Subject: ride-on die cart for press shops

Hello,

We equip press shops and need a battery-powered, ride-on die transfer cart. It must fetch a die from the rack, bring it to the press, match the height of the bed and move the die in or out. Today two people do this with a crane. We expect to sell about twelve a year. It is a mid-priced product: buyers compare it with a forklift, but pay for safe handling.

The heaviest die is 4,000 kg, 1,650 to 1,800 mm wide and up to 1,000 mm deep. Its rear face has two handles of 20 mm round bar, 1,330 mm apart. Each bar's centre is 65 mm off the face and 32 mm above the underside. Moving the die takes up to 3.5 kN. Press beds lie 600 to 820 mm above the floor. Each press and each rack has two docking tongues, 1,804 mm apart and 409 mm up, made for openings of 104 x 64 mm and notched outside for a 20 mm bolt.

The cart may be 2,700 mm wide, 2,200 mm long, 2,000 mm high and 4,000 kg unladen. Aisles are narrow, so it must also move sideways along a row of presses without turning. We need 3.5 km/h, a full lift within 15 s, a die moved across within 35 s, and four hours of mixed work per charge.

It works indoors on level concrete with steps of up to 8 mm, among oil mist and metal chips. The driver stands, gets on and off all shift (step under 350 mm), and must stay within the cart's outline while it travels. EN ISO 3691-1 applies.

The builder is a general machinery firm with cutting, forming, welding, machining and painting. It has regular suppliers for castings, gears, heat treatment, mouldings, hydraulics and electrics.

Regards,
Purchasing, press shop equipment

## Design

Positions: x across the cart, y back from its front face, z up from the floor, in mm.

**What the die does to the cart**

1. *Three load cases.* The die weighs 4,000 x 9.81 = 39.2 kN.
   - Travelling, its centre lies near y 600. The front wheels take 39.2 x (1,413 - 600) / 998 = 32 kN of it. With about 16 kN of the cart's own weight, that is 24 kN a side.
   - Crossing to the press, the whole die may hang on the deck's front edge at y -10.
   - The brakes give 2 x 30 N m x 45 / 0.19 m = 14 kN, or 1.9 m/s² on 7.5 t. The die then pushes forward with 7.6 kN.

**Moving sideways without turning**

2. *Two steered drive wheels on a diagonal, two casters on the other.* A fixed drive axle can't travel sideways. Four steered drives could, but they double motors, gearboxes and controllers. Both drives turn ±90°.

3. *Traction.* Each 2.5 kW motor drives a 45:1 hub gearbox and a 380 mm tyre. 2,500 rpm / 45 x π x 0.38 m gives 4.0 km/h. Peak pull is 2 x 1,090 / 0.19 = 11.5 kN; swinging the laden casters round takes about 6 kN, an estimate. The 40 mm yoke leg sees 24,000 x 121 / (210 x 40² / 6) = 52 MPa from the load; a 17 kN skid at the floor adds up to 17,000 x 385 / 56,000 = 117 MPa.

4. *Steering.* The laden front tyre needs an estimated 875 N m on the spot. A 200 cm³ hydraulic motor at 110 bar gives 350 N m, times 68/20 is 1,190 N m before losses; I rate it at 950, and at 1,210 at the 140 bar relief. The lift needs a pump anyway, so steering uses it too.

5. *Uneven floor.* Four rigid supports would let a drive wheel hang. The rear caster therefore sits on a sprung arm. Two springs of 168 N/mm, pressed in by 33 mm, hold 11 kN, and the wheels can rise about 11 mm.

**Raising a deck that hangs in front of its mast**

6. *A short mast at the console, with two cylinders.* A scissor with 1 m arms, 150 mm high when closed, needs 49 kN / tan 8.6° = 320 kN at its foot, and it fills the well where pump and valves go. The cylinders lift 49 kN directly, deck included. Two 100 mm bores need 49,000 / 15,700 = 3.1 N/mm², or 31 bar; the relief stands at 50.

7. *The price is a moment.* With the die at the front edge it is 39.2 x 1.465 = 57 kN m, plus about 6 from the deck. Mast rollers 680 mm apart turn this into 47 kN a side, shared by two rollers on each stub. The domed rods float in their sockets, so only the mast guides the deck. Console and tie join the two channels.

**Getting the die across**

8. *Rollers.* Sixteen bars carry three 40 mm track rollers each. At the edge one roller may bear half a die, 19.6 kN of its 22.

9. *Two ball screws under the deck.* A hydraulic cylinder of 1,230 mm stroke is about 1,380 mm long when closed. Behind the withdrawn carriage it would end over 0.8 m past the cart. A 40 x 10 screw at 270 rpm gives 45 mm/s and 4 kN; pressure relief limits it to about 7.5 kN after losses. A sheet roof keeps chips off the screw.

10. *Latches.* A hook drops over each handle. Its front wall is undercut, so a pull draws it down. Its rear wall is an arc about the pivot, so it lifts off after a push.

11. *Holding on.* Sprung bolts catch the press's tongues, and the pushers run only when docked. Each bolt sees 7,500 / 314 = 24 MPa of shear. For travel, two 22 mm pins bar the front edge. With 7.5 kN acting 41 mm above its socket, one bends at 294 MPa, so it is 42CrMo4 at 40 HRC. An unlatched die could roll 0.1 m or more before it strikes them, and would hit far harder. Braking sideways asks a friction of 1.9 / 9.81 = 0.19, more than oily steel gives. So on each side of the deck an M16 spindle in a welded block is wound against the die by hand, and wound back before the die crosses. It may take the whole 7.6 kN, 50 mm above the block's foot: 7,600 x 50 / (120 x 25² / 6) = 30 MPa in the block, and at most 7,600 x 50 / (120 x 10² / 6) = 190 MPa in the deck's base plate; S355 yields at about 350. Sensors must still bar travel until latches, pins and stops are set.

**Driver, current and oil**

12. *Driver's place.* He stands on a 10 mm floor between padded walls, with a self-closing gate behind him. Floor, walls and gate reach out behind the chassis, which gives him 475 mm from console to gate pad; 150 mm less would be tight for a large person. A presence pedal, the gate sensor and a two-channel stop chain release travel; sensors on latches, pins, side stops and raised feet must join them.

13. *Battery.* 36 V x 340 Ah x 0.8 = 9.8 kWh. Work draws about 2 kW on average.

14. *Lines.* Levers and crank are wired, so no oil enters the console. Motor cables reach each yoke in an energy chain round its steering axis. Hoses reach the deck in clamped loops.

**Making twelve a year**

- Frame, deck, mast and yokes: laser- or plasma-cut S355 plate, welded. Twelve carts pay for no casting pattern or press tool. Cross members and ribs slot into each other and locate themselves.
- Slewing ring seats: recesses milled in the loose housing tops. The welded chassis is too large for the shop's machines, so a dummy ring then casts a true 1 mm resin bed.
- Covers and console: 3 and 5 mm S235, cut and folded.
- Pins, spindles and bearing housings: turned. Steering gears and pinions: hobbed, with hardened teeth.
- Pusher tracks: grooves milled in bright bar.
- Bought: motors, gearboxes, tyres, slewing rings, cylinders, ball screws, rollers, valves, battery, controllers.

**Putting it together, and reaching it later**

1. Weld chassis, mast and console; weld deck and yokes; cast the ring beds; paint.
2. Hang drive modules and casters under the housings; fit steering gears, encoders and covers.
3. Set cylinders, pump and valve into the open well.
4. Build the deck on a bench. Screws and carriages slide in from the front, then the front plate closes it.
5. Lower the deck into the mast and pin the rods.
6. Fit panel, controls and gate; bolt on the tower; crane in the battery.

The control valve is reached through a deck hatch, the electrics through the console's door.

**Check against the brief**

- 4,000 kg: missed. Lift and rollers meet it by calculation, the front caster doesn't without the feet; the whole cart is to be load-tested with them.
- Die size: met; about 1,100 mm of depth fits ahead of the withdrawn latches, and the side spindles close from 1,844 to 1,644 mm.
- Handles and tongues: met, hooks 1,330 apart with 30 mm mouths; sockets 104 x 64, 1,804 apart and 409 up.
- Bed height 600 to 820: met, roller tops travel from 581 to 836.
- Moving force 3.5 kN: met, 4 kN from each pusher.
- Lift within 15 s: met, 255 / 25 = 10 s. Transfer within 35 s: met, 1,230 / 45 = 27 s.
- 3.5 km/h: met, 4.0. Sideways travel: met; with a die by calculation, both side stops wound against it.
- Four hours: met on paper, 9.8 / 2 = 4.9 h; to be tested.
- Size: met, 2,440 wide, 2,128 long over latches and floor, 1,781 high.
- 4,000 kg unladen: not shown yet; an estimated 3,540 leaves 460 for the feet, whose weight has to be worked out; to be weighed with them.
- 8 mm steps: wheel travel suffices, 11 mm. From rest against a square edge: missed, as the two laden front wheels ask about 2 x 24 x 54.5 / 182 = 14 kN and the motors pull 11.5. They need more peak torque, or the buyer must allow a run-up; grip to be tested.
- Step under 350: met, 300 with the mat. Driver within the outline: met with the gate shut.
- Oil mist and chips: to be tested. EN ISO 3691-1: missed without feet and sensors; to be tested with them.
- Mid price: not costed; parts and hours must be priced before release.

Weak spots, all still open:

- Stability is thin as the die leaves. Its 39.2 kN acts 0.43 m ahead of the front wheels, so the cart's own centre must lie 0.49 m behind them; the 16 kN in point 1 put it at only 0.53. Two support feet at the front must stand on the floor before the pushers run and be up before the cart travels, at some cost in weight and docking time. It must be weighed before the first transfer. The docking tongues are the backup.
- At that moment each front wheel may see about 36 kN at standstill. The front caster's wheels are rated for 29 kN, so their standing load must be confirmed, and so must the drive tyre's and hub's. The feet's share has to be worked out so that the caster keeps within 29 kN. In travel, braking brings it there too if the common centre of cart and die lies 0.71 m up: 14 x 0.71 / 0.998 = 10 kN more on the front pair. The buyer must give the dies' heights, and the braking be set to suit.
- The front edge sinks by an estimated 6 mm under a full die; how high the deck must start above the bed has to be worked out.
- The pushers aren't coupled; the driver keeps the die square with two levers. Each screw needs a turn sensor, so that the controller can hold both in step.
- The driver's room is 475 mm deep, but the mast keeps its width at 456 between the pads, which a large person must try; if it is too tight, the walls must step outwards behind the mast.

**A die that can tip the cart or slide off it**

The model below has neither the feet nor the sensors on latches, pins and side stops. For the feet, cylinders with locking valves, their own valve section and their seats in the chassis have to be worked out; for the sensors, how they tell a hook that holds its handle from an empty one, and how their cables follow the deck. No cart is released without both.

design.py (build123d, millimetres) builds the pieces and their assembly, and ends with product, the parts list, where each made piece names the folder of its shop programs. Its other words: bodies: what moves as one, the first standing still; joins: how the copies of a body hold; joints: a tree, each at 0 in the pose drawn; stops: copies that meet at the end of a range; couples: gears, screws, belts and cables; rolls: how it runs on the floor; springs: their two ends; cables: drawn only; order: each copy with the way it comes from, and how far; show: about six seconds of the product at work; along: threaded on before the wire is fixed; carries: the load of its use; yearly: how many are made in a year; spec: the ratings, loads, sizes and flows of such a product; drives: what moves each axis; tools: tool points with their payload. Part 1 of 6:

FILE: design.py
"""Battery die handler: a stand-up rider with two steered drive wheels, a short mast, a roller deck and two latching pushers.

x runs across the cart (plus is its left), y from the front face back, z up from the floor.
Chassis and deck plates are dimensioned from that datum; a plate lies flat on z = 0 in its own frame.
"""

import math

from build123d import *


# Stock
HEAVY, THICK, MEDIUM, PLATE, SHEET, COVER = 25, 20, 15, 10, 5, 3
FACING = 2  # taken off a yoke's or fork's top after welding
SHEET_BEND, COVER_BEND = 6, 3
CLEARANCE = {3: 3.4, 4: 4.5, 5: 5.5, 6: 6.6, 8: 9, 10: 11, 12: 13.5, 16: 17.5}
PITCH = {3: 0.5, 4: 0.7, 5: 0.8, 6: 1, 8: 1.25, 10: 1.5, 12: 1.75, 16: 2}
SIDES, PILOT_PLAY = (1, -1), 0.1

# Chassis
HALF, LENGTH, GROUND, TOP = 1220, 1815, 60, 480
INSIDE, BACK, BELLY, UNDER = HALF - PLATE, LENGTH - PLATE, GROUND + PLATE, TOP - THICK
SET_BACK, BUMPER_TOP = 6, 235
FRONT = SET_BACK + PLATE
WELL, LEDGE, RISER = 690, 395, 765
ANGLE_W, ANGLE_H = RISER + PLATE - WELL, UNDER - LEDGE + PLATE
LEFT_ARCHES, RIGHT_ARCH, ARCH_TOP, ARCH_R = ((182, 493), (1100, 1700)), (146, 693), 320, 80
ROUND_ARCH_Y, ROUND_ARCH_R, ROUND_ARCH_TOP = 1572, 152, 255
DOCK_X, DOCK_Z, DOCK_W, DOCK_H, DOCK_WALL, DOCK_L = 902, 409, 120, 80, 8, 125
LOCK_Y, LOCK_PITCH, LOCK_D, LOCK_STROKE, LOCK_FLANGE, LOCK_L = 90, 66, 20, 25, 8, 100  # the bolts catch notches in the press's docking tongues
TONGUE_Y, PROBE_D, PROBE_PITCH, PROBE_IN, PROBE_OUT = 122, 18, 1, 7, 33  # behind each bolt an M18 sensor sees the tongue's tip
GUIDE_X, GUIDE_L, GUIDE_H = 795, 105, 42
RIB_X, RIB_TOP, SIDE_RIB_X = 228, 285, 580
CROSS_YS, HALVING, SLOT_PLAY = (860, 1230), 150, 1  # plate to EN 10029 runs up to 1.3 over
RIB_WINDOWS = ((690, 830), (930, 1180), (1580, 1780))
WINDOW_Z, DUCT, LIFT_LANE, LIFT_PORT_Z = (100, 200), 618, 558, 135
MOTOR_WINDOW, MOTOR_WINDOW_Z = 262, (85, 300)
TANK_YS, BULKHEAD_YS = (640, 1040), (790, 1065)
CLEAN_OUT, CLEAN_OUT_W, CLEAN_OUT_H, CLEAN_OUT_RIM, GASKET_SQUEEZE = (845, 311), 200, 80, 31, 0.5
SUCTION, RETURN, FILLER, DRAIN = (740, 150), (990, LIFT_PORT_Z), (990, 795), (1120, 700)
PORT, DRAIN_PORT, GLAND_PORT = (26.44, 1.814), (16, 1.5), (12, 1.5)  # thread and pitch: ISO 7-1 Rp 3/4 pipe thread, DIN 906 plug, cable gland
GROMMET, LIFT_GROMMET, HOSE_GROMMET = 22, 26, 66
LEAD, MAIN_LEAD, TRACTION, BRAKE_CABLE, SIGNAL, HARNESS = 13, 16, 20, 8, 6, 10  # cables: 50, 70 and 3 x 25 mm2
STEER_HOSE, HOSE, MAIN_HOSE, SUCTION_HOSE = 11, 14, 16, 27  # hoses of 5, 8, 10 and 19 bore
BALANCE_PIPE = 15  # steel, 15 x 1.5
PORT_PITCH, CLAMP_L = 36, 30  # G 1/2 ports of an orbit motor; hose clamps
HIGH_RUN, ENCODER_WAY = 430, (845, 102)  # cables under and through the housing tops
SENSOR, SENSOR_PITCH, SENSOR_H, SENSOR_RUN = (995, 60), 44, 38, 108
STRAP, STRAP_Z = (-1095, 1600), 105
CLEAT = 20

# Mast, lift and fork carriage
MAST_X, MAST_Y, MAST_DEEP, MAST_WIDE, MAST_TOP = RIB_X + HEAVY, 1403, 150, 105, 1165
MAST_FRONT, MAST_BACK, FOOT_TOP, FOOT_BACK = MAST_Y - MAST_DEEP / 2, MAST_Y + MAST_DEEP / 2, BELLY + HEAVY, 1560
STAY_TOP, STEP_BACK = 770, 2008
MAST_TIE_Y, MAST_TIE_Z, MAST_TIE_H = MAST_BACK + 2, 1132, 30  # inside the console, in line with the seams of the rear flanges
STROKE, LIFTED = 255, 230
RAM, RAM_BORE, ROD_D, BARREL_D, RAM_BASE, RAM_PITCH = (475, 1455), 100, 75, 115, 150, 116
PISTON_H, SPIGOT_D, SPIGOT_L, DOME_R = 50, 50, 48, 500  # the rod ends in a dome
SOCKET_D, SOCKET_BORE, SOCKET_H = 82, 62, 50  # the dome floats in its socket, so the mast alone guides the deck
ROD_PIN, ROD_PIN_DROP, ROD_FLOAT = 8, 25, 2  # a cross pin in a wide hole keeps the rod in its socket
RAM_PORT, RAM_PORT_Z, VALVE_BLOCK, VALVE_PITCH = 80, 50, 60, 36  # port pad behind the barrel, and the holding valve on it
FORK_X, FORK_LOW, CHEEK_FRONT, CHEEK_BACK, CHEEK_LOW, CHEEK_TOP = 370, 500, 1308, 1490, 335, 1175
MAST_GAP, MAST_PLAY = MAST_DEEP - 2 * THICK, 1.5  # each channel is three plates, bevelled outside and welded through on a gauge bar to 0.5
MAST_ROLLERS = [(MAST_Y + way * (MAST_PLAY - 0.1) / 2, z) for way, z in zip(SIDES, (400, 1080))]  # the deck hangs level with its rollers on the loaded flanges
MAST_ROLLER_D, MAST_ROLLER_W, MAST_ROLLER_BORE = MAST_GAP - MAST_PLAY, 30, 50
MAST_ROLLER_X, STUB_D, STUB_COLLAR, STUB_PLAY = MAST_X + THICK + 1, 60, 70, 0.4
CHEEK_BAR_W, CHEEK_BAR_END = 100, 20  # a bar from stub to stub runs inside each channel and keeps the cheek from twisting
STUB_END, MAST_PAD_D, MAST_PAD_STEM, MAST_PAD_PLAY = 4, 46, 20, 0.4  # side-thrust pads, faced to suit the welded mast
BACKREST_Z, BACKREST_H = 1025, 85
CAP_W, CAP_L, BLOCK_W, BLOCK_H = 85, 100, 60, 100
GUSSET_Y, GUSSET_W, GUSSET_H = 1450, 168, 190

# Deck
DECK_TOP, DECK_HALF, DECK_FRONT, DECK_BACK, TAIL_END, WING_R = 785, 1030, -10, 1344, 1762, 130
BASE_TOP, DECK_UNDER, BAR_LOW = DECK_TOP - SHEET, DECK_TOP - SHEET - PLATE, 655
FRAME_FRONT, FRAME_BACK = DECK_FRONT + THICK, TAIL_END - PLATE
BEAM_YS, BEAM_LOW, STRAP_YS, STRAP_W = (230, 780, 1278), 600, (220, 1040), 180
STRINGER_X, FRONT_SCREW_ZS = 155, (682, 745)  # the bars are welded butting on a straight-edge, and their ends drilled afterwards through the front and tail plates
ROW_XS, BAR_YS, BAR_L, BAR_W, BAR_H, BAR_NOSE = (-787, -305, 305, 787), [82.5 + 357 * k for k in range(4)], 215, 36, 25, 30
ROLLER_YS, BAR_SCREW_YS, ROLLER_D, ROLLER_W, ROLLER_Z = (-85, 0, 85), (-42.5, 42.5), 40, 21, 11  # NUTR17: one bears half a die, 19.6 of its 22 kN
ROLLER_PIN, ROLLER_PIN_SEAT, POCKET_W, POCKET_L, POCKET_R = 17, 16.96, ROLLER_W + 1, 52, 5.5
HATCH_Y, HATCH_W, HATCH_L, HATCH_LEDGE = 1096, 245, 270, 25
DECK_SCREW, REST_BUFFER = (492, 795), (917, 42)
PIN_X, PIN_D, PIN_H, PIN_SOCKET_D = 467, 22, 135, 34
PIN_SEAT, PIN_PLAY, PIN_FLOOR, PIN_DRAIN = 50, 0.5, 5, 14  # the pin stands on its socket's floor
SIDE_STOP, SIDE_STOP_L, SIDE_STOP_H = (922, 800), 120, 75
SIDE_SPINDLE_D, SIDE_SPINDLE_L, SIDE_SPINDLE_TIP, SIDE_SPINDLE_RISE = 16, 125, 902, 50  # drawn for a die 1,800 wide; wound in, it reaches one of 1,650
HOSE_Y, HOSE_BACK, HOSE_X, HOSE_Z = 1210, 1686, 556, 712
DECK_CLAMP_X, DECK_CLAMP_YS, DECK_CLAMP_H = 340, (1345, 1560), 92

# Pushers
PUSH_X, PUSH_STROKE, SLOT_END = 665, 1230, 1662
CHANNEL, SCREW_Z, SCREW_D, SCREW_LEAD, JOURNAL = 72, 715, 40, 10, 25
TRACK_H, TRACK_W, TRACK_GAP, TRACK_WEB = 45, 20, 31, 6  # a groove milled in bright flat bar; each pair is stitch-welded on a gauge that holds the grooves level to 0.3
BEARING_PLATE_Y, SUPPORT_PILOT, SUPPORT_PCD, SUPPORT_FLANGE = 1490, 63, 80, 15
BELL_Y, BELL_L, BELL_D, BELL_FLANGE, BELL_FLAT, BELL_WINDOWS = BEARING_PLATE_Y + THICK, 116, 132, 40, 52, (25, 14)
HOUSING_D, HOUSING_L, HOUSING_PCD = 98, 22, 82
SET_FLOAT, SINK_D, SINK_H, SINK_WASHER = 1.5, 20, 10.5, 1.6  # both bearings of a screw float on their plates, and are tightened once the carriage runs freely
CARRIAGE, CARRIAGE_WALL, CARRIAGE_LOW, CARRIAGE_TOP = 49, 12, 672, DECK_UNDER - 2
CARRIAGE_FRONT, CARRIAGE_BACK = FRAME_FRONT + HOUSING_L + PLATE, BEARING_PLATE_Y - SUPPORT_FLANGE - PLATE - PUSH_STROKE
FOLLOWER_Z, FOLLOWER_YS, FOLLOWER_D, FOLLOWER_STUD, FOLLOWER_PITCH = 692, (58, 219), 30, 12, 1.5  # KR30
SLIDER_YS, SLIDER_D, SLIDER_PLAY = (95, 182), 20, 1  # side pads, faced to suit the welded tracks
NUT_D, NUT_L, NUT_Y, TRUNNION_D, TRUNNION_FLOAT = 63, 93, sum(FOLLOWER_YS) / 2, 20, 2  # the nut floats in slots and takes thrust only
HOOD_RISE, HOOD_HALF, HOOD_SLOPE = 38.5, 32.5, 30  # a roof over the screw sheds what falls through the slot
COUPLING_Y, COUPLING_HUB, COUPLING_GAP, COUPLING_D, COUPLING_SCREW = 1544, 27, 18, 55, 18
SEAT_D, SEAT_KEY, SEAT_KEY_TOP = 20, 6, 12.5  # the coupling's seat passes the lock nut's thread; DIN 6885 key
PIVOT_Y, PIVOT_Z, EAR_R, PIVOT_D, HOOK_BACK, HOOK_LOW = 152, 852, 30, 20, 34, -26
LATCH_LIFT, MOUTH_R, MOUTH_FRONT, MOUTH_TOP = 100, 203, -233, 3  # thrown back past upright, the latch stays open
LATCH_HALF, LATCH_TIP, BLADE_FRONT, LATCH_FOOT, FOOT_LOW, REST_Z = HEAVY / 2 + MEDIUM, -272, -77, (-135, -90), -55, -42
WASHER_D, WASHER_H, PIVOT_PIN, BUSH_D = 45, 8, PIVOT_D - 0.05, 24

# Drive modules; along the axle, sizes count outward from the middle of the tyre
DRIVE_X, FRONT_DRIVE_Y, REAR_DRIVE_Y = 1018, 415, 1413
TYRE_D, TYRE_W, TYRE_SEAT, TYRE_BAND = 380, 178, 285.75, 6  # 15 x 7 x 11.25 inch press-on tyre
AXLE_Z, RIM_BORE = TYRE_D / 2, 262
HUB_D, HUB_PCD, HUB_RATIO = 165, 200, 45
LEG_FACE, LEG_T, LEG_HALF, SPINDLE_PILOT, SPINDLE_PCD, MOTOR_PITCH = -101, 40, 105, 120, 165, 166
MOTOR_FACE, MOTOR_D, MOTOR_FLANGE, MOTOR_END, BRAKE_H, BRAKE_PCD = LEG_FACE - LEG_T, 190, 14, -315, 35, 125
TERMINAL_U, TERMINAL_H, TERMINAL_HALF = -215, 100, 40
CHAIN, CHAIN_BEND, LOOP_R, LOOP_ANGLE = 26, 78, 226, 65  # energy chain round the steering axis: section, bend radius, circle, and its bend's place when going straight
CHAIN_END, CHAIN_EAR, CHAIN_BOLT, CHAIN_CORES, TRAY_REACH = 70, 8, 25, ((-4.5, TRACTION), (10.5, BRAKE_CABLE)), 195  # its end brackets and tray
BOX_Z = AXLE_Z + TERMINAL_H
CHAIN_Z = BOX_Z + 2 * CHAIN_BEND
RING_D, RING_BORE, RING_RACE, RING_H, RING_STEP, INNER_PCD, OUTER_PCD = 300, 145, 222, 45, 5, 175, 270
RING_SEAT, RING_SEAT_D, RING_SEAT_BORE, RING_SUNK = 3, RING_D + 0.3, 200, 12.5  # each outer ring is piloted in a recess that is milled in the loose plate
RING_BED = 1  # after welding a flat dummy ring casts a true bed of resin in each recess, as no machine takes the chassis
YOKE_TOP, YOKE_T, YOKE_R, KNEE_LOW = UNDER + RING_SEAT - RING_H - RING_STEP, 30 - FACING, LEG_HALF + MEDIUM, 290
MODULE, GEAR_TEETH, PINION_TEETH, BACKLASH = 5, 68, 20, 0.3
GEAR_CENTRES, GEAR_Z, GEAR_BORE, GEAR_PCD = MODULE * (GEAR_TEETH + PINION_TEETH) / 2, TOP + 4, 50, 76
STEER_SPINDLE_D, STEER_SPIGOT, STUB_TOP, ENCODER_STUB = 100, 60, 528, 12
STEER_RANGE, STOP_R, STOP_D, STOP_SLOT, GEAR_PIN, GEAR_PIN_L = 90, 125, 20, 26, 12, 36
PINION_HUB, PINION_W, PINION_HUB_D = 14, 29, 45
ENCODER_Z, ENCODER_H, ENCODER_PITCH, ARM_FOOT = 507, 18, 36, (212, 232)
SAE_PILOT, SAE_PITCH, SAE_FLANGE, SHAFT_D, SHAFT_L, SHAFT_SHOULDER = 82.55, 106.4, 14, 25, 50, 8  # SAE A two-bolt flange
KEY_W, KEY_TOP, KEY_SIDE_PLAY, KEY_TOP_PLAY = 8, 15.5, 0.1, 0.3  # DIN 6885 key for a 25 mm shaft, keyway D10

# Casters
FRONT_CASTER, CASTER_D, CASTER_LEAD = (975, 359), 350, 65
CASTER_W, CASTER_TREAD, CROWN_R, CASTER_GAP, CASTER_AXLE = 60, 25, 150, 132, 35  # twin crowned wheels swivel by rolling
AXLE_SHIM, SWING_SHIM, SWING_FLANGE = 2, 3, 1.8  # shim packs are made up to suit the plates and the welded gaps, and leave 0.2 a side at the swing
CASTER_SLEEVE = CASTER_GAP / 2 - AXLE_SHIM
CASTER_TOP_R, CASTER_TOP_BORE, FORK_UNDER = 112, 50, YOKE_TOP - THICK + FACING
# The rear caster is preloaded to 11 kN on its stop and yields 11 mm; on a bump of 8 it takes 14 kN, and both drive wheels keep 5 or more
REAR_CASTER, SWING_D, SWING_LEAD = (-960, 1320), 250, 100
SWING_PIVOT, SWING_STOP, SWING_PIN, SWING_BUSH, SWING_PLAY = (-85, 245), (0, 245), 22, 25, 5
SWING_HALF, SWING_FRONT, SWING_BACK = CASTER_GAP / 2 + MEDIUM + SWING_FLANGE + SWING_SHIM + 0.2, -120, 148
SPRING_D, SPRING_BORE, SPRING_FREE, SPRING_FITTED, SPRING_PITCH = 63, 38, 127, 94, 72
SPRING_Z = FORK_UNDER - SPRING_FITTED

# Covers on the housings: corners in plan, and height
RIGHT_COVER, RIGHT_COVER_H = [(-1208, 110), (-822, 110), (-822, 827), (-1208, 827)], 55
CASTER_COVER, CASTER_COVER_H = [(950, 130), (1155, 130), (1155, 497), (950, 497)], 45
REAR_COVER, REAR_COVER_H = [(945, 1145), (1205, 1145), (1205, 1775), (790, 1775), (790, 1320)], 77
DIAL_BOX, DIAL_BOX_H, DIAL = [(905, 1320), (1100, 1320), (1100, 1640), (905, 1640)], 43, 150
DIAL_Z = TOP + REAR_COVER_H + DIAL_BOX_H
POINTER_Z, POST_WALL, COVER_CAP = DIAL_Z + SHEET, 2.5, (-1040, 660)

# Console
CONSOLE, CONSOLE_FRONT, CONSOLE_BACK, CONSOLE_TOP, DOOR_Y, DOOR_TOP, DASH_BACK = MAST_X, 1350, 1950, 1635, 1490, 1265, 1500
FLOOR_TOP, WALL_IN, FRONT_IN = RIB_TOP + PLATE, CONSOLE - SHEET, CONSOLE_FRONT + SHEET
FLOOR_WINDOW = (-224, 224, 1380, DOOR_Y - 6)
NOTCH, NOTCH_Z = (DOOR_Y, 1895), 1570
GATE_W, GATE_JOG, GATE_LOW, GATE_SWING = 305, 33.5, 800, 175
GATE_AT, HINGE_ZS, HINGE_D, HINGE_H, HINGE_TAB, GATE_STOP_Z = (CONSOLE + 3, 1959), (900, 1480), 16, 45, 14, 1275
GATE_SPAN, GATE_ARM_ZS = 2 * CONSOLE - 4, (1100, 1290)  # below the pads the gate reaches across to its keeper
CATCH_Z, CATCH_L, CATCH_H, CATCH_T, CATCH_PITCH = 1240, 95, 80, 26, (65, 64)  # the gate's slam latch
BOLT_DROP, BOLT_H, BOLT_T, BOLT_OUT, BOLT_STROKE, BOLT_KNOB, GATE_PROBE_RISE = 14, 20, 14, 17, 14, 55, 20
CATCH_X, CATCH_Y = GATE_AT[0] - GATE_SPAN, GATE_AT[1] + GATE_JOG - SHEET / 2
GRILLE, GRILLE_D, FAN_PITCH, FAN_H, FAN_FLANGE = (1430, 1326), 100, 82.5, 25, 5.5
HANDLE_Y, HANDLE_ZS, HANDLE_OUT, HANDLE_D, HANDLE_R = 1915, (1410, 1618), 70, 20, 30
SHELF_Y, SHELF_L, DISPLAY, DISPLAY_PITCH = 1490, 230, (295, 1625), 120
GLAND = (1458, 1550)
CRANK, CRANK_Z, CRANK_ARM, CRANK_H, STEER_PITCH, CRANK_SENSOR_H = (203, 1400), 1688, 130, 40, 56, 55
CRANK_SHAFT = CRANK_Z + CRANK_H - CONSOLE_TOP + SHEET
GRIP, GRIP_PITCH = (-200, 1408), 60
STOP_BUTTON, KEY_SWITCH, GAUGE, MODE_SWITCH = (-110, 1432), (-45, 1432), (30, 1432), (105, 1432)
VALVE_Y, VALVE_COVER_Y, VALVE_COVER_LOW, VALVE_COVER_SCREWS = 1450, 1400, 1384, ((-395, 1492), (-340, 1414))
BANK_Z, BANK_H, BANK_PITCH = 1567, 44, 40
LEVER_XS, LEVER_Z, LEVER_TOP, LEVER_TURNS = (-286, -331, -376), 1605, 50, (45, 85, 105)
PEDAL, PEDAL_PITCH = (-90, 1640), 150
PANEL_Z, PANEL_W, PANEL_H, PANEL_T = 830, 450, 840, 8
PANEL_FACE, PANEL_PITCH = FRONT_IN + CLEAT + PANEL_T, (PANEL_W - 40, PANEL_H - 30)
CONTROLLERS, PUMP_CONTROLLER, CONTACTORS = ((150, -300), (-150, -300)), (0, -300), ((-150, 85), (-10, 85))  # on the panel
FUSES, HORN, BOARD = (0, -60), (160, 330), (0, 355)  # on the panel
LOGIC_Z, LOGIC_PITCH, LOGIC_H = 1052, (136, 100), 50  # the vehicle controller is screwed to the front wall
BOARD_W, BOARD_H, BOARD_T, BOARD_LIFT = 150, 100, 1.6, 8
PLUGS = {name: (x, y) for y, row in (
    (40, {"left fan": -64, "gauge": -44, "key": -22, "stop": 0, "horn button": 22, "horn": 44, "right fan": 64}),
    (-41, {"supply": -65, "left sensor": -47, "right sensor": -27, "logic": 1, "pedal": 29, "line contactor": 48, "disconnect": 66})) for name, x in row.items()}  # headers on the board
SUPPLY_PEGS = [(side * 6.17, -3.18) for side in (-1, 1)]  # the pegs of the Molex Mega-Fit header
PUMP_Y, PUMP_Z, PUMP_FEET = 345, 200, ((-105, 470), (105, 470), (-105, 690), (105, 690))
MANIFOLD_Y, MANIFOLD_HALF, MANIFOLD_L, MANIFOLD_TOP, MANIFOLD_PITCH = 1130, 170, 90, 260, 48  # the control valve stands under the hatch

# Battery tower
TOWER_FRONT, TOWER_BACK, TOWER_HEEL, TOWER_RIM = 1462, 1845, 1790, 1393
COLUMN_X, BRIDGE_Z, BRIDGE_END, WEDGE = -800, 940, -418, (-562, -462)
BRACE, BRACE_LAP, TOWER_SCREWS, TIE_Y, TIE_LOW = (-845, 1745), 40, [(-1175, 1505), (-985, 1515), (-1175, 1660), (-1070, 1580)], 1500, 1205
BATTERY, BATTERY_W, BATTERY_L, BATTERY_H = (-819, 1640), 782, 337, 695
BATTERY_Z, LID_HINGE = BRIDGE_Z + PLATE, (-BATTERY_L / 2 - 5, BATTERY_H - 20)
PLUG, PLUG_PITCH, PLUG_EAR = (1600, 1480), 76, 8
LEAD_WAY, LEAD_PITCH, POLE_X = (78, BATTERY_H - 42), 34, 300


# ---------------------------------------------------------------- drawing aids

class Outline(BaseSketchObject):
    """A closed outline through corners (x, y) or (x, y, radius)."""

    def __init__(self, corners, mode=Mode.ADD):
        spots, edges, turns = [Vector(c[0], c[1]) for c in corners], [], []
        for k, (corner, here) in enumerate(zip(corners, spots)):
            back, on = (spots[k - 1] - here).normalized(), (spots[(k + 1) % len(spots)] - here).normalized()
            radius, half = corner[2] if len(corner) > 2 else 0, math.radians(back.get_angle(on)) / 2
            reach = radius / math.tan(half)
            turns.append((here + back * reach, here + (back + on).normalized() * (radius / math.sin(half) - radius), here + on * reach))
        for (start, middle, end), following in zip(turns, turns[1:] + turns[:1]):
            if (end - start).length > 1e-6:
                edges.append(Edge.make_three_point_arc(start, middle, end))
            if (following[0] - end).length > 1e-6:
                edges.append(Edge.make_line(end, following[0]))
        face = Face(Wire(edges))
        super().__init__(face if face.normal_at().Z > 0 else -face, mode=mode)


def box(x0, x1, y0, y1, radius=0):
    return [(x0, y0, radius), (x1, y0, radius), (x1, y1, radius), (x0, y1, radius)]


def both_ways(half):
    """An outline that is symmetric about x = 0, from its half on the plus side."""
    return half + [(-c[0], *c[1:]) for c in reversed(half)]


def circle_of(diameter, count, start=0):
    return [(diameter / 2 * math.cos(a), diameter / 2 * math.sin(a)) for a in (math.radians(start + 360 * k / count) for k in range(count))]


def grid(across_x, across_y):
    return [(i * across_x / 2, j * across_y / 2) for j in (-1, 1) for i in (-1, 1)]


def plan(place):
    return place.position.X, place.position.Y


def pair(across_x, across_y=0):
    return [(-across_x / 2, -across_y / 2), (across_x / 2, across_y / 2)]


def about(centre, spots):
    return [(centre[0] + x, centre[1] + y) for x, y in spots]


def window(x0, x1, y0, y1, radius):
    Outline(box(x0, x1, y0, y1, radius), mode=Mode.SUBTRACT)


def holes(diameter, spots):
    with Locations(*spots):
        Circle(diameter / 2, mode=Mode.SUBTRACT)


def countersinks(size, spots, face, way=1):
    """Seats for ISO 10642 screws in the face at that height, which looks along way."""
    with Locations(*[aimed((x, y, face), (0, 0, way)) for x, y in spots]):
        CounterSinkHole(CLEARANCE[size] / 2, 1.12 * size, counter_sink_angle=90)


def blind_holes(diameter, depth, places):
    with Locations(*places):
        Cylinder(diameter / 2, depth, align=(Align.CENTER, Align.CENTER, Align.MAX), mode=Mode.SUBTRACT)


def drilled_hole(diameter, depth, place):
    """A blind hole that ends in the drill's point."""
    blind_holes(diameter, depth, [place])
    with Locations(place * Pos(0, 0, -depth) * Rot(180, 0, 0)):
        Cone(diameter / 2, 0, diameter / 2 * math.tan(math.radians(30)), align=(Align.CENTER, Align.CENTER, Align.MIN), mode=Mode.SUBTRACT)


def post(diameter, z0, z1, spots=((0, 0),), mode=Mode.ADD):
    with Locations(*[(x, y, (z0 + z1) / 2) for x, y in spots]):
        Cylinder(diameter / 2, abs(z1 - z0), mode=mode)


def block(x0, x1, y0, y1, z0, z1, mode=Mode.ADD):
    with Locations(((x0 + x1) / 2, (y0 + y1) / 2, (z0 + z1) / 2)):
        Box(abs(x1 - x0), abs(y1 - y0), abs(z1 - z0), mode=mode)


def turned(profile, mode=Mode.ADD):
    """Revolves corners (diameter, z) or (diameter, z, radius) about z."""
    with BuildSketch(Plane.XZ) as section:
        Outline([(c[0] / 2, *c[1:]) for c in profile])
    revolve(section.sketch, Axis.Z, mode=mode)


def tray(corners, depth, open_edges=()):
    """A cover folded from one sheet: its top lies on z = 0 to COVER, and flanges hang from the edges that aren't open."""
    spots, setback, relief = [Vector(*c) for c in corners], COVER_BEND + COVER, 2
    count = len(spots)
    ways = [(spots[(k + 1) % count] - spots[k]).normalized() for k in range(count)]
    inward = [Vector(-w.Y, w.X) for w in ways]
    inset = [0 if k in open_edges else setback for k in range(count)]
    inner = [spots[k] + (ways[k] * inset[k - 1] - ways[k - 1] * inset[k]) / ways[k - 1].cross(ways[k]).Z for k in range(count)]
    closed = [bool(inset[k - 1] and inset[k]) for k in range(count)]
    with BuildSketch() as top:
        Outline([(p.X, p.Y) for p in inner])
        holes(2 * relief, [(p.X, p.Y) for p, shut in zip(inner, closed) if shut])
    extrude(top.sketch, COVER)
    for k in (k for k in range(count) if inset[k]):
        ends = (k, (k + 1) % count)
        length = (inner[ends[1]] - inner[k]).length
        short = [relief * closed[e] for e in ends]
        laps = [(COVER_BEND * math.tan(math.radians(ways[e - 1].get_angle(ways[e])) / 2) - 0.3) * closed[e] for e in ends]
        side = Plane(inner[k], inward[k], ways[k])
        with BuildSketch(side.offset(short[0])) as knee:
            Outline([(0, 0), (-COVER_BEND, 0, COVER_BEND), (-COVER_BEND, -COVER_BEND), (-setback, -COVER_BEND), (-setback, COVER, setback), (0, COVER)])
        extrude(knee.sketch, length - sum(short))
        with BuildSketch(side.offset(-laps[0])) as wall:
            Outline(box(-setback, -COVER_BEND, COVER - depth, -COVER_BEND))
        extrude(wall.sketch, length + sum(laps))


def gear_face(teeth):
    """Involute spur teeth of 20 degrees, one of them on +x."""
    pitch, pressure = MODULE * teeth / 2, math.radians(20)
    base, root, tip = pitch * math.cos(pressure), pitch - 1.25 * MODULE, pitch + MODULE
    involute = lambda radius: math.tan(a := math.acos(min(base / radius, 1))) - a
    half = lambda radius: (math.pi * MODULE / 2 - BACKLASH) / (2 * pitch) + involute(pitch) - involute(radius)
    polar = lambda radius, angle: Vector(radius * math.cos(angle), radius * math.sin(angle))
    low, step, edges = max(base, root), 2 * math.pi / teeth, []
    blend = 0.5 * MODULE if low > root else 0
    radii = [low + (tip - low) * (k / 4) ** 1.5 for k in range(5)]
    for middle in (k * step for k in range(teeth)):
        for way in (-1, 1):
            edges.append(Edge.make_spline([polar(r, middle + way * half(r)) for r in radii]))
            if blend:
                edges.append(Edge.make_line(*[polar(r, middle + way * half(low)) for r in (low, root + blend)]))
                edges.append(Edge.make_three_point_arc(*[polar(root + blend * (1 - math.sin(a)), middle + way * (half(low) + blend * (1 - math.cos(a)) / root)) for a in (0, math.pi / 4, math.pi / 2)]))
        edges.append(Edge.make_three_point_arc(*[polar(tip, middle + k * half(tip)) for k in (-1, 0, 1)]))
        edges.append(Edge.make_three_point_arc(*[polar(root, middle + step / 2 + k * (step / 2 - half(low) - blend / root)) for k in (-1, 0, 1)]))
    face = Face(Wire(edges))
    return face if face.normal_at().Z > 0 else -face


# ---------------------------------------------------------------- places

def along(x, y=0, z=0):
    """Stands a flat piece lengthwise: its x runs back, its thickness to the left."""
    return Location(Plane((x, y, z), (0, 1, 0), (1, 0, 0)))


def across(y, x=0, z=0):
    """Stands a flat piece crosswise: its x runs to the left, its thickness forward."""
    return Location(Plane((x, y, z), (1, 0, 0), (0, -1, 0)))


def backward(y, x=0, z=0):
    """Stands a piece crosswise with its z pointing back."""
    return Location(Plane((x, y, z), (-1, 0, 0), (0, 1, 0)))


def aimed(point, way):
    return Location(Plane(point, (0, 1, 0) if way[0] else (1, 0, 0), way))


def either_side(x, thickness, y=0, z=0):
    return [along(x, y, z), along(-x - thickness, y, z)]


def crosswise_pair(y, thickness):
    return [across(y), backward(y - thickness)]


def spread(places, spots, z=0, flip=False):
    """The spots of a hole pattern in each of the places, at height z there; flipped, they look down."""
    return [place * Pos(x, y, z) * Rot(180 * flip, 0, 0) for place in places for x, y in spots]


UP, DOWN, LEFT, RIGHT, AHEAD, ASTERN = (0, 0, 1), (0, 0, -1), (1, 0, 0), (-1, 0, 0), (0, -1, 0), (0, 1, 0)
DATUM = [Pos()]
DRIVE_AT, CASTER_AT = [(-DRIVE_X, FRONT_DRIVE_Y), (DRIVE_X, REAR_DRIVE_Y)], [FRONT_CASTER, REAR_CASTER]
PINION_AT = [(x, y + GEAR_CENTRES) for x, y in DRIVE_AT]
DRIVES = [Pos(x, y) * Rot(0, 0, 0 if x > 0 else 180) for x, y in DRIVE_AT]
AXLES = [drive * along(0, 0, AXLE_Z) for drive in DRIVES]
STEERS = [Pos(x, y, UNDER) for x, y in PINION_AT]
PINIONS = [steer * Rot(0, 0, 180 / PINION_TEETH) for steer in STEERS]
CASTERS = [Pos(x, y) for x, y in CASTER_AT]
CASTER_AXLES = [caster * along(0, lead, d / 2) for caster, lead, d in zip(CASTERS, (CASTER_LEAD, SWING_LEAD), (CASTER_D, SWING_D))]
CASTER_PINS = [axle * Rot(0, turn, 0) for axle, turn in zip(CASTER_AXLES, (0, 180))]
TWINS = [[axle * Pos(0, 0, s * CASTER_SLEEVE / 2) for s in SIDES] for axle in CASTER_AXLES]
SWING_PINS = [CASTERS[1] * along(0, *spot) * Rot(0, 180, 0) for spot in (SWING_PIVOT, SWING_STOP)]
SPRING_AT = about(REAR_CASTER, about((0, SWING_LEAD), pair(SPRING_PITCH)))
LOCKS = [aimed((s * (DOCK_X + DOCK_W / 2), LOCK_Y, DOCK_Z), (-s, 0, 0)) for s in SIDES]
TONGUE_PROBES = [aimed((s * (DOCK_X - DOCK_W / 2), TONGUE_Y, DOCK_Z), (-s, 0, 0)) for s in SIDES]
RAMS = [Pos(s * RAM[0], RAM[1]) for s in SIDES]
RAM_PADS = [backward(RAM[1] + RAM_PORT, s * RAM[0], FOOT_TOP + RAM_PORT_Z) for s in SIDES]
STUBS = [aimed((s * MAST_ROLLER_X, y, z), (s, 0, 0)) for s in SIDES for y, z in MAST_ROLLERS]
SCREWS = [backward(0, s * PUSH_X, SCREW_Z) for s in SIDES]
PUSH_MOTORS = [across(BELL_Y + BELL_L, s * PUSH_X, SCREW_Z) for s in SIDES]
SCREW_HUBS = [screw * Pos(0, 0, COUPLING_Y) for screw in SCREWS]
MOTOR_HUBS = [hub * Pos(0, 0, 2 * COUPLING_HUB + COUPLING_GAP) * Rot(0, 180, 0) for hub in SCREW_HUBS]
PIVOTS = [along(s * PUSH_X, PIVOT_Y, PIVOT_Z) for s in SIDES]
BARS = [Pos(x, y, BASE_TOP) for x in ROW_XS for y in BAR_YS]
PIN_AT = [(s * PIN_X, DECK_FRONT - PIN_SOCKET_D / 2) for s in SIDES]
SENSOR_AT = [(s * SENSOR[0], SENSOR[1]) for s in SIDES]
GRILLES = [aimed((s * WALL_IN, *GRILLE), (-s, 0, 0)) for s in SIDES]
PANEL = backward(PANEL_FACE, 0, PANEL_Z)
GATE, CATCH = Pos(*GATE_AT), across(CATCH_Y, CATCH_X, CATCH_Z)
GATE_PROBE = aimed((-CONSOLE - PLATE, CATCH_Y - CATCH_T / 2, CATCH_Z + GATE_PROBE_RISE), RIGHT)
RESTS = [aimed((s * PUSH_X, PIVOT_Y + BLADE_FRONT, PIVOT_Z + REST_Z), AHEAD) for s in SIDES]
LEVERS = [Pos(x, VALVE_Y, LEVER_Z) for x in LEVER_XS]
BATTERY_PLACE = Pos(*BATTERY, BATTERY_Z)
BUFFER_AT = [(s * REST_BUFFER[0], REST_BUFFER[1]) for s in SIDES]
CHAIN_ANCHORS = [Location(Plane((x - math.copysign(TERMINAL_U, x), y - CHAIN_END + CLAMP_L, UNDER), (x, 0, 0), DOWN)) for x, y in DRIVE_AT]
CHAIN_ENDS = [Location(Plane((x - math.copysign(TERMINAL_U, x), y - TERMINAL_HALF, BOX_Z), (x, 0, 0), AHEAD)) for x, y in DRIVE_AT]
CHAIN_TRAYS = [Location(Plane((x, y, BOX_Z - CHAIN / 2 - PLATE * (x > 0)), (-x, 0, 0), (0, 0, x))) for x, y in DRIVE_AT]
DECK_CLAMPS = [place for s in SIDES for place in (Location(Plane((s * DECK_CLAMP_X, HOSE_Y + 16, DECK_UNDER), AHEAD, DOWN)),
                                                  *[Location(Plane((s * (HOSE_X - 16), y, DECK_UNDER), (s, 0, 0), DOWN)) for y in DECK_CLAMP_YS])]

INNER_BOLTS, OUTER_BOLTS = circle_of(INNER_PCD, 8, 22.5), circle_of(OUTER_PCD, 8, 22.5)
GEAR_BOLTS, HUB_BOLTS, SPINDLE_BOLTS = circle_of(GEAR_PCD, 6), circle_of(HUB_PCD, 8), circle_of(SPINDLE_PCD, 6)
MOTOR_BOLTS, BRAKE_BOLTS, SAE_BOLTS = grid(MOTOR_PITCH, MOTOR_PITCH), circle_of(BRAKE_PCD, 3, 90), pair(SAE_PITCH)
SUPPORT_BOLTS, HOUSING_BOLTS, VALVE_BOLTS = circle_of(SUPPORT_PCD, 4, 45), circle_of(HOUSING_PCD, 4, 45), grid(VALVE_PITCH, VALVE_PITCH)
RAM_BOLTS, ARM_BOLTS, FILLER_BOLTS = grid(RAM_PITCH, RAM_PITCH), [(0, -y) for y in ARM_FOOT], circle_of(76, 3)
BAR_BOLTS = [(x, y + dy) for x in ROW_XS for y in BAR_YS for dy in BAR_SCREW_YS]
DECK_BOLTS, HATCH_BOLTS = [(s * DECK_SCREW[0], DECK_SCREW[1]) for s in SIDES], grid(HATCH_W - 24, HATCH_L - 24)
SIDE_BAR_XS = [s * (PUSH_X + way * (CHANNEL + THICK / 2)) for s in SIDES for way in (-1, 1)]
FRONT_BOLTS = [(x, z) for x in (STRINGER_X, -STRINGER_X, *SIDE_BAR_XS) for z in FRONT_SCREW_ZS]
SINKS = [spot for s in SIDES for spot in about((s * PUSH_X, SCREW_Z), HOUSING_BOLTS)]
TAIL_BOLTS = [(way * (CHANNEL + THICK / 2), z - SCREW_Z) for way in (-1, 1) for z in FRONT_SCREW_ZS]
ANCHOR_BOLTS, CATCH_BOLTS = about((CHAIN_BOLT, 0), pair(0, 36)), about((CATCH_L / 2, 0), grid(*CATCH_PITCH))
TERMINAL_BOLTS = [(s * TERMINAL_HALF, TERMINAL_H, TERMINAL_U + u) for s in SIDES for u, _ in pair(2 * CHAIN_BOLT)]
CONTROLLER_BOLTS = [spot for at in (*CONTROLLERS, PUMP_CONTROLLER) for spot in about(at, grid(120, 160))]
CONTACTOR_BOLTS = [spot for at in CONTACTORS for spot in about(at, pair(76))]
FUSE_BOLTS, BOARD_BOLTS, BANK_BOLTS = about(FUSES, pair(280)), grid(BOARD_W - 10, BOARD_H - 40), about((VALVE_Y, BANK_Z), pair(BANK_PITCH))
MANIFOLD_BOLTS = about((0, MANIFOLD_Y + MANIFOLD_L / 2), pair(2 * MANIFOLD_HALF + 26))
CLEAN_OUT_BOLTS = [(i * (CLEAN_OUT_W + 36) / 4, j * (CLEAN_OUT_H + 36) / 2) for i in range(-2, 3) for j in range(-1, 2) if abs(i) == 2 or j]


def cleats(host, cover, sheet, way, points):
    """Tapped blocks welded to host, whose faces at points look along way at the cover that they hold."""
    return [(host, cover, sheet, aimed(point, way)) for point in points]


CLEAT_Z, BOX_CLEAT_Z, WALL_CLEAT = TOP + CLEAT / 2, TOP + REAR_COVER_H + CLEAT / 2, WALL_IN - CLEAT / 2
CLEATS = [
    *cleats("Right housing top-1", "Right cover", COVER, RIGHT, [(RIGHT_COVER[0][0] + COVER, y, CLEAT_Z) for y in (265, 673)]),
    *cleats("Right housing top-1", "Right cover", COVER, AHEAD, [(-1015, RIGHT_COVER[0][1] + COVER, CLEAT_Z)]),
    *cleats("Left housing top-1", "Caster cover", COVER, LEFT, [(CASTER_COVER[1][0] - COVER, y, CLEAT_Z) for y in (190, 465)]),
    *cleats("Left housing top-1", "Caster cover", COVER, AHEAD, [(1050, CASTER_COVER[0][1] + COVER, CLEAT_Z)]),
    *cleats("Left housing top-1", "Rear cover", COVER, LEFT, [(REAR_COVER[1][0] - COVER, y, CLEAT_Z) for y in (1240, 1745)]),
    *cleats("Left housing top-1", "Rear cover", COVER, AHEAD, [(975, REAR_COVER[0][1] + COVER, CLEAT_Z)]),
    *cleats("Rear cover-1", "Dial box", COVER, AHEAD, [(x, DIAL_BOX[0][1] + COVER, BOX_CLEAT_Z) for x in (935, 1070)]),
    *cleats("Rear cover-1", "Dial box", COVER, RIGHT, [(DIAL_BOX[0][0] + COVER, 1380, BOX_CLEAT_Z)]),
    *cleats("Console shell-1", "Console top", SHEET, UP, [(s * x, y, CONSOLE_TOP - SHEET) for s in SIDES for x, y in ((130, FRONT_IN + CLEAT / 2), (WALL_CLEAT, 1460))]),
    *cleats("Console shell-1", "Console door", COVER, ASTERN, [(s * WALL_CLEAT, DOOR_Y, z) for s in SIDES for z in (350, 790, 1230)]),
    *cleats("Console shell-1", "Valve cover", COVER, AHEAD, [(-CONSOLE - CLEAT / 2, VALVE_COVER_Y + COVER, z) for z in (1410, 1600)]),
    *cleats("Console shell-1", "Tower tie", SHEET, AHEAD, [(-CONSOLE - CLEAT / 2, TIE_Y, z) for z in (1230, 1345)]),
    *cleats("Pocket end-1", "Battery plug", PLUG_EAR, LEFT, [(BRIDGE_END + CLEAT, *spot) for spot in about(PLUG, pair(0, PLUG_PITCH))]),
]
COVER_PLACES = {
    "Right cover": Pos(0, 0, TOP + RIGHT_COVER_H - COVER),
    "Caster cover": Pos(0, 0, TOP + CASTER_COVER_H - COVER),
    "Rear cover": Pos(0, 0, TOP + REAR_COVER_H - COVER),
    "Dial box": Pos(0, 0, DIAL_Z - COVER),
    "Console top": Pos(0, 0, CONSOLE_TOP - SHEET),
    "Console door": across(DOOR_Y + COVER),
    "Valve cover": across(VALVE_COVER_Y + COVER),
    "Tower tie": across(TIE_Y),
}


def cleat_holes(cover):
    """Clearance holes over the cleats that hold this cover."""
    for _, name, sheet, place in CLEATS:
        if name == cover:
            blind_holes(CLEARANCE[6], sheet + 1, [COVER_PLACES[cover].inverse() * place * Pos(0, 0, sheet)])


# ---------------------------------------------------------------- chassis

def make_belly_plate():
    with BuildPart() as part:
        with BuildSketch():
            Outline(box(-WELL, WELL, HEAVY, BACK))
            window(-200, 200, 60, 420, 30)
            window(-200, 200, 1290, 1760, 30)
            for s in SIDES:
                window(s * 300, s * 540, 300, 820, 30)
                window(s * 300, s * 540, 920, 1190, 30)
            holes(10, [*PUMP_FEET, *MANIFOLD_BOLTS])
        extrude(amount=PLATE)
    return part.part


def make_cross_member():
    with BuildPart() as part:
        with BuildSketch():
            Outline(box(-WELL, WELL, BELLY, BUMPER_TOP))
            window(-208, 208, WINDOW_Z[0] - 5, WINDOW_Z[1] + 5, 15)
            for s in SIDES:
                window(s * (RIB_X - SLOT_PLAY), s * (RIB_X + HEAVY + SLOT_PLAY), HALVING, BUMPER_TOP, 0)
                window(s * (SIDE_RIB_X - SLOT_PLAY), s * (SIDE_RIB_X + THICK + SLOT_PLAY), HALVING, BUMPER_TOP, 0)
                window(s * DUCT, s * (WELL + THICK), *WINDOW_Z, 10)
            holes(LIFT_GROMMET, [(LIFT_LANE, LIFT_PORT_Z)])
        extrude(amount=THICK)
    return part.part


def rib_openings():
    for y in CROSS_YS:
        window(y - SLOT_PLAY, y + THICK + SLOT_PLAY, BELLY, HALVING, 0)
    for y0, y1 in RIB_WINDOWS:
        window(y0, y1, *WINDOW_Z, 25)


def make_main_rib():
    with BuildPart() as part:
        with BuildSketch():
            Outline([(HEAVY, BELLY), (BACK, BELLY), (BACK, RIB_TOP), (68, RIB_TOP), (HEAVY, BUMPER_TOP)])
            rib_openings()
        extrude(amount=HEAVY)
    return part.part


def make_side_rib():
    with BuildPart() as part:
        with BuildSketch():
            Outline(box(HEAVY, BACK, BELLY, BUMPER_TOP))
            rib_openings()
        extrude(amount=THICK)
    return part.part


def make_bumper():
    with BuildPart() as part:
        with BuildSketch():
            Outline(box(-INSIDE, INSIDE, GROUND, BUMPER_TOP))
        extrude(amount=HEAVY)
    return part.part


def make_rear_plate():
    with BuildPart() as part:
        with BuildSketch():
            Outline(both_ways([(INSIDE, GROUND), (INSIDE, TOP), (RISER, TOP), (RISER, LEDGE), (MAST_X + PLATE, LEDGE), (MAST_X + PLATE, RIB_TOP)]))
        extrude(amount=PLATE)
    return part.part


def inner_wall_outline(drive_y):
    Outline([(HEAVY, GROUND), (BACK, GROUND), (BACK, LEDGE - PLATE), (FRONT, LEDGE - PLATE), (FRONT, BUMPER_TOP + 1), (HEAVY, BUMPER_TOP + 1)])
    window(drive_y - MOTOR_WINDOW, drive_y + MOTOR_WINDOW, *MOTOR_WINDOW_Z, 60)
    holes(GROMMET, [(SENSOR[1], SENSOR_RUN)])


def make_left_inner_wall():
    with BuildPart() as part:
        with BuildSketch():
            inner_wall_outline(REAR_DRIVE_Y)
            window(1705, RIB_WINDOWS[2][1], *WINDOW_Z, 15)  # cable way
            holes(PORT[0], [SUCTION, RETURN])  # tank ports
            with Locations(CLEAN_OUT):
                RectangleRounded(CLEAN_OUT_W, CLEAN_OUT_H, 20, mode=Mode.SUBTRACT)
        extrude(amount=THICK)
        blind_holes(6, 13, spread(DATUM, about(CLEAN_OUT, CLEAN_OUT_BOLTS), 0, True))
    return part.part


def clean_out_outline():
    RectangleRounded(CLEAN_OUT_W + 2 * CLEAN_OUT_RIM, CLEAN_OUT_H + 2 * CLEAN_OUT_RIM, 10)
    holes(CLEARANCE[6], CLEAN_OUT_BOLTS)


def make_tank_cover():
    with BuildPart() as part:
        with BuildSketch():
            clean_out_outline()
        extrude(amount=SHEET)
    return part.part


def make_tank_gasket():
    with BuildPart() as part:
        with BuildSketch():
            clean_out_outline()
            RectangleRounded(CLEAN_OUT_W, CLEAN_OUT_H, 20, mode=Mode.SUBTRACT)
        extrude(amount=COVER)
    return part.part


def make_right_inner_wall():
    with BuildPart() as part:
        with BuildSketch():
            inner_wall_outline(FRONT_DRIVE_Y)
            window(RIB_WINDOWS[1][0], BULKHEAD_YS[1] - 10, *WINDOW_Z, 15)  # cable way
        extrude(amount=THICK)
    return part.part


def make_ledge_angle():
    with BuildPart() as part:
        with BuildSketch():
            Outline([(0, 0), (ANGLE_W, 0), (ANGLE_W, PLATE), (PLATE, PLATE), (PLATE, ANGLE_H), (0, ANGLE_H)])
        extrude(amount=(BACK - FRONT) / 2, both=True)
    return part.part


def bulkhead_outline():
    Outline([(WELL + THICK, GROUND), (INSIDE, GROUND), (INSIDE, UNDER), (RISER + PLATE, UNDER), (RISER + PLATE, LEDGE - PLATE), (WELL + THICK, LEDGE - PLATE)])


def make_tank_bulkhead():
    with BuildPart() as part:
        with BuildSketch():
            bulkhead_outline()
        extrude(amount=PLATE)
    return part.part


def make_bulkhead():
    with BuildPart() as part:
        with BuildSketch():
            bulkhead_outline()
            window(RISER + 20, 1060, HIGH_RUN - 70, UNDER - 12, 10)
        extrude(amount=PLATE)
    return part.part


def make_tank_floor():
    with BuildPart() as part:
        with BuildSketch():
            Outline(box(WELL + THICK, INSIDE, TANK_YS[0] + PLATE, TANK_YS[1]))
            holes(DRAIN_PORT[0], [DRAIN])
        extrude(amount=PLATE)
    return part.part

def make_corner_plate():
    with BuildPart() as part:
        with BuildSketch():
            Outline([(WELL, BUMPER_TOP), (INSIDE, BUMPER_TOP), (INSIDE, TOP), (RISER, TOP), (RISER, LEDGE), (WELL, LEDGE)])
            with Locations((DOCK_X, DOCK_Z)):
                RectangleRounded(DOCK_W - 2 * DOCK_WALL, DOCK_H - 2 * DOCK_WALL, 4, mode=Mode.SUBTRACT)
        extrude(amount=PLATE)
    return part.part


def make_docking_socket():
    with BuildPart() as part:
        with BuildSketch():
            RectangleRounded(DOCK_W, DOCK_H, 1.5 * DOCK_WALL)
            RectangleRounded(DOCK_W - 2 * DOCK_WALL, DOCK_H - 2 * DOCK_WALL, DOCK_WALL / 2, mode=Mode.SUBTRACT)
        extrude(amount=DOCK_L)
        wall = aimed((DOCK_W / 2, 0, LOCK_Y - FRONT), LEFT) * Rot(0, 0, 90)
        blind_holes(LOCK_D + 0.5, DOCK_WALL, [wall])
        blind_holes(8, DOCK_WALL, spread([wall], pair(LOCK_PITCH)))
        blind_holes(PROBE_D, DOCK_WALL, [aimed((-DOCK_W / 2, 0, TONGUE_Y - FRONT), RIGHT)])
    return part.part


def housing_top(side, drive, pinion, caster, anchor):
    """The top of one wheel housing, with the seats of both slewing rings, steering motor and stop, encoder arm, energy chain and deck sensor."""
    with BuildSketch() as top:
        Outline(box(side * RISER, side * INSIDE, FRONT, BACK))
        holes(RING_SEAT_BORE + 5, [drive])
        holes(SAE_PILOT, [pinion])
        holes(12, about(pinion, SAE_BOLTS))
        holes(STOP_D, about(drive, [(0, -STOP_R)]))
        holes(6, [*about(drive, ARM_BOLTS), *map(plan, spread([anchor], ANCHOR_BOLTS))])
        holes(GROMMET, [(side * SENSOR[0], SENSOR[1]), (side * ENCODER_WAY[0], pinion[1] + ENCODER_WAY[1])])
        holes(5, about((side * SENSOR[0], SENSOR[1]), pair(SENSOR_PITCH)))
    extrude(top.sketch, THICK)
    countersinks(12, about(drive, OUTER_BOLTS) + about(caster, OUTER_BOLTS), THICK)
    with BuildSketch() as seats:
        with Locations(drive, caster):
            Circle(RING_SEAT_D / 2)
        holes(RING_SEAT_BORE, [drive, caster])
    extrude(seats.sketch, RING_SEAT + RING_BED, mode=Mode.SUBTRACT)


def make_left_housing_top():
    with BuildPart() as part:
        housing_top(1, DRIVE_AT[1], PINION_AT[1], FRONT_CASTER, CHAIN_ANCHORS[1])
        post(50, 0, THICK, [FILLER], Mode.SUBTRACT)
        post(5, 0, THICK, about(FILLER, FILLER_BOLTS), Mode.SUBTRACT)
        post(70, 0, THICK, about(FRONT_CASTER, [(45, 0)]), Mode.SUBTRACT)  # way to the caster's grease nipple
    return part.part


def make_right_housing_top():
    with BuildPart() as part:
        housing_top(-1, DRIVE_AT[0], PINION_AT[0], REAR_CASTER, CHAIN_ANCHORS[0])
        post(16, 0, THICK, TOWER_SCREWS, Mode.SUBTRACT)
    return part.part


def arch(y0, y1, toe, heel):
    return [(y0, GROUND, toe), (y0, ARCH_TOP, ARCH_R), (y1, ARCH_TOP, ARCH_R), (y1, GROUND, heel)]


def make_left_skirt():
    with BuildPart() as part:
        with BuildSketch():
            Outline([(SET_BACK, GROUND), *arch(*LEFT_ARCHES[0], 75, 70), *arch(*LEFT_ARCHES[1], 50, 45), (LENGTH, GROUND), (LENGTH, TOP), (SET_BACK, TOP)])
        extrude(amount=PLATE)
    return part.part


def make_right_skirt():
    y0, y1 = ROUND_ARCH_Y - ROUND_ARCH_R, ROUND_ARCH_Y + ROUND_ARCH_R
    with BuildPart() as part:
        with BuildSketch():
            Outline([(SET_BACK, GROUND), *arch(*RIGHT_ARCH, 60, 50), (y0, GROUND, 40), (y0, ROUND_ARCH_TOP, ROUND_ARCH_R), (y1, ROUND_ARCH_TOP, ROUND_ARCH_R), (y1, GROUND, 40),
                     (LENGTH, GROUND), (LENGTH, TOP), (SET_BACK, TOP)])
        extrude(amount=PLATE)
    return part.part


def make_guide_bar():
    with BuildPart() as part:
        with BuildSketch():
            Outline([(0, 0), (GUIDE_L, 0), (GUIDE_L, GUIDE_H, 5), (0, GUIDE_H, 5)])
        extrude(amount=THICK)
    return part.part


def make_cleat():
    with BuildPart() as part:
        with BuildSketch():
            Rectangle(CLEAT, CLEAT)
            holes(6, [(0, 0)])
        extrude(amount=CLEAT)
    return part.part


def make_strap_hanger():
    with BuildPart() as part:
        with BuildSketch():
            Outline([(-25, STRAP_Z - 35, 8), (25, STRAP_Z - 35, 8), (25, UNDER), (-25, UNDER)])
            holes(10, [(0, STRAP_Z)])
        extrude(amount=MEDIUM)
    return part.part


def make_strap_clamp():
    with BuildPart() as part:
        with BuildSketch():
            RectangleRounded(70, 80, 10)
            holes(CLEARANCE[10], [(0, 0)])
        extrude(amount=PLATE)
    return part.part


# ---------------------------------------------------------------- mast

def make_mast_foot():
    with BuildPart() as part:
        with BuildSketch():
            Outline(box(MAST_X, SIDE_RIB_X, CROSS_YS[1] + THICK, FOOT_BACK))
            holes(12, about(RAM, RAM_BOLTS))
        extrude(amount=HEAVY)
    return part.part


def make_mast_web():
    with BuildPart() as part:
        with BuildSketch():
            Outline(box(MAST_Y - MAST_GAP / 2, MAST_Y + MAST_GAP / 2, FOOT_TOP, MAST_TOP))
        extrude(amount=THICK)
    return part.part


def make_mast_flange():
    with BuildPart() as part:
        with BuildSketch():
            Outline(box(MAST_X, MAST_X + MAST_WIDE, FOOT_TOP, MAST_TOP))
        extrude(amount=THICK)
    return part.part


def make_mast_stay():
    with BuildPart() as part:
        with BuildSketch():
            Outline([(MAST_BACK, FOOT_TOP), (FOOT_BACK, FOOT_TOP), (FOOT_BACK, BELLY), (BACK, BELLY), (BACK, RIB_TOP), (STEP_BACK, RIB_TOP), (STEP_BACK, STAY_TOP, 10), (MAST_BACK, STAY_TOP)])
            window(*RIB_WINDOWS[2], *WINDOW_Z, 25)
        extrude(amount=PLATE)
    return part.part


def make_mast_tie():
    with BuildPart() as part:
        with BuildSketch():
            Rectangle(PLATE, MAST_TIE_H)
        extrude(amount=WALL_IN, both=True)
    return part.part


# ---------------------------------------------------------------- covers

def make_right_cover():
    with BuildPart() as part:
        tray(RIGHT_COVER, RIGHT_COVER_H)
        cleat_holes("Right cover")
    return part.part


def make_cover_cap():
    with BuildPart() as part:
        turned([(0, 0), (85, 0), (85, 15), (79, 18), (0, 18)])
    return part.part


def make_caster_cover():
    with BuildPart() as part:
        tray(CASTER_COVER, CASTER_COVER_H)
        cleat_holes("Caster cover")
    return part.part


def make_rear_cover():
    with BuildPart() as part:
        tray(REAR_COVER, REAR_COVER_H)
        cleat_holes("Rear cover")
        post(18, 0, COVER, [DRIVE_AT[1]], Mode.SUBTRACT)
    return part.part


def make_dial_box():
    with BuildPart() as part:
        tray(DIAL_BOX, DIAL_BOX_H)
        cleat_holes("Dial box")
        post(18, 0, COVER, [DRIVE_AT[1]], Mode.SUBTRACT)
    return part.part


TICKS = [(15 * k - 180, 48 if k % 6 == 0 else 58, 68) for k in range(13)]  # angle, from and to radius


def make_dial():
    with BuildPart() as part:
        with BuildSketch():
            RectangleRounded(DIAL, DIAL, 4)
            holes(18, [(0, 0)])
        extrude(amount=COVER)
        with BuildSketch(Plane.XY.offset(COVER)):
            for angle, r0, r1 in TICKS:
                with PolarLocations((r0 + r1) / 2, 1, angle):
                    Rectangle(r1 - r0, 0.4)
        extrude(amount=-0.3, mode=Mode.SUBTRACT)
    return part.part


def make_pointer_post():
    with BuildPart() as part:
        with BuildSketch():
            Circle(ENCODER_STUB / 2)
            holes(ENCODER_STUB - 2 * POST_WALL, [(0, 0)])
        extrude(amount=POINTER_Z - STUB_TOP)
    return part.part


def make_pointer():
    with BuildPart() as part:
        with BuildSketch():
            Outline([(0, -56, 1.5), (18, 16, 8), (-18, 16, 8)])
            holes(CLEARANCE[6], [(0, 0)])
        extrude(amount=COVER)
    return part.part


# ---------------------------------------------------------------- console

def make_operator_floor():
    with BuildPart() as part:
        with BuildSketch():
            Outline(box(-MAST_X, MAST_X, DECK_BACK, STEP_BACK))
            window(*FLOOR_WINDOW, 10)
            holes(GROMMET, [PEDAL])
            holes(6, about(PEDAL, pair(PEDAL_PITCH)))
        extrude(amount=PLATE)
    return part.part


def make_floor_mat():
    with BuildPart() as part:
        with BuildSketch():
            Outline(box(-WALL_IN + 5, WALL_IN - 5, DOOR_Y + 15, STEP_BACK - 5, 15))
            with Locations(PEDAL):
                RectangleRounded(PEDAL_PITCH + 34, 134, 8, mode=Mode.SUBTRACT)
        extrude(amount=SHEET)
    return part.part


def make_console_shell():
    with BuildPart() as part:
        with BuildSketch(Plane.XY.offset(FLOOR_TOP)):
            Outline(both_ways([(CONSOLE, CONSOLE_FRONT, SHEET_BEND + SHEET), (CONSOLE, CONSOLE_BACK), (WALL_IN, CONSOLE_BACK), (WALL_IN, FRONT_IN, SHEET_BEND)]))
        extrude(amount=CONSOLE_TOP - FLOOR_TOP)
        with BuildSketch(Plane.YZ):
            with Locations(GRILLE):
                Circle(GRILLE_D / 2)
        extrude(amount=CONSOLE, both=True, mode=Mode.SUBTRACT)
        with BuildSketch(Plane.YZ):
            Outline([(NOTCH[0], CONSOLE_TOP), (NOTCH[0], NOTCH_Z, 6), (NOTCH[1], NOTCH_Z, 6), (NOTCH[1], CONSOLE_TOP)])
        extrude(amount=CONSOLE, mode=Mode.SUBTRACT)
        blind_holes(GLAND_PORT[0], SHEET, [aimed((CONSOLE, *GLAND), LEFT)])
        blind_holes(HOSE_GROMMET, SHEET, [aimed((-CONSOLE, VALVE_Y, PLUG[1]), RIGHT)])  # way for the battery's leads
        blind_holes(CLEARANCE[8], SHEET, spread([along(-WALL_IN)], BANK_BOLTS))
        blind_holes(CLEARANCE[5], SHEET, spread([across(CONSOLE_FRONT, 0, LOGIC_Z)], grid(*LOGIC_PITCH)))
    return part.part
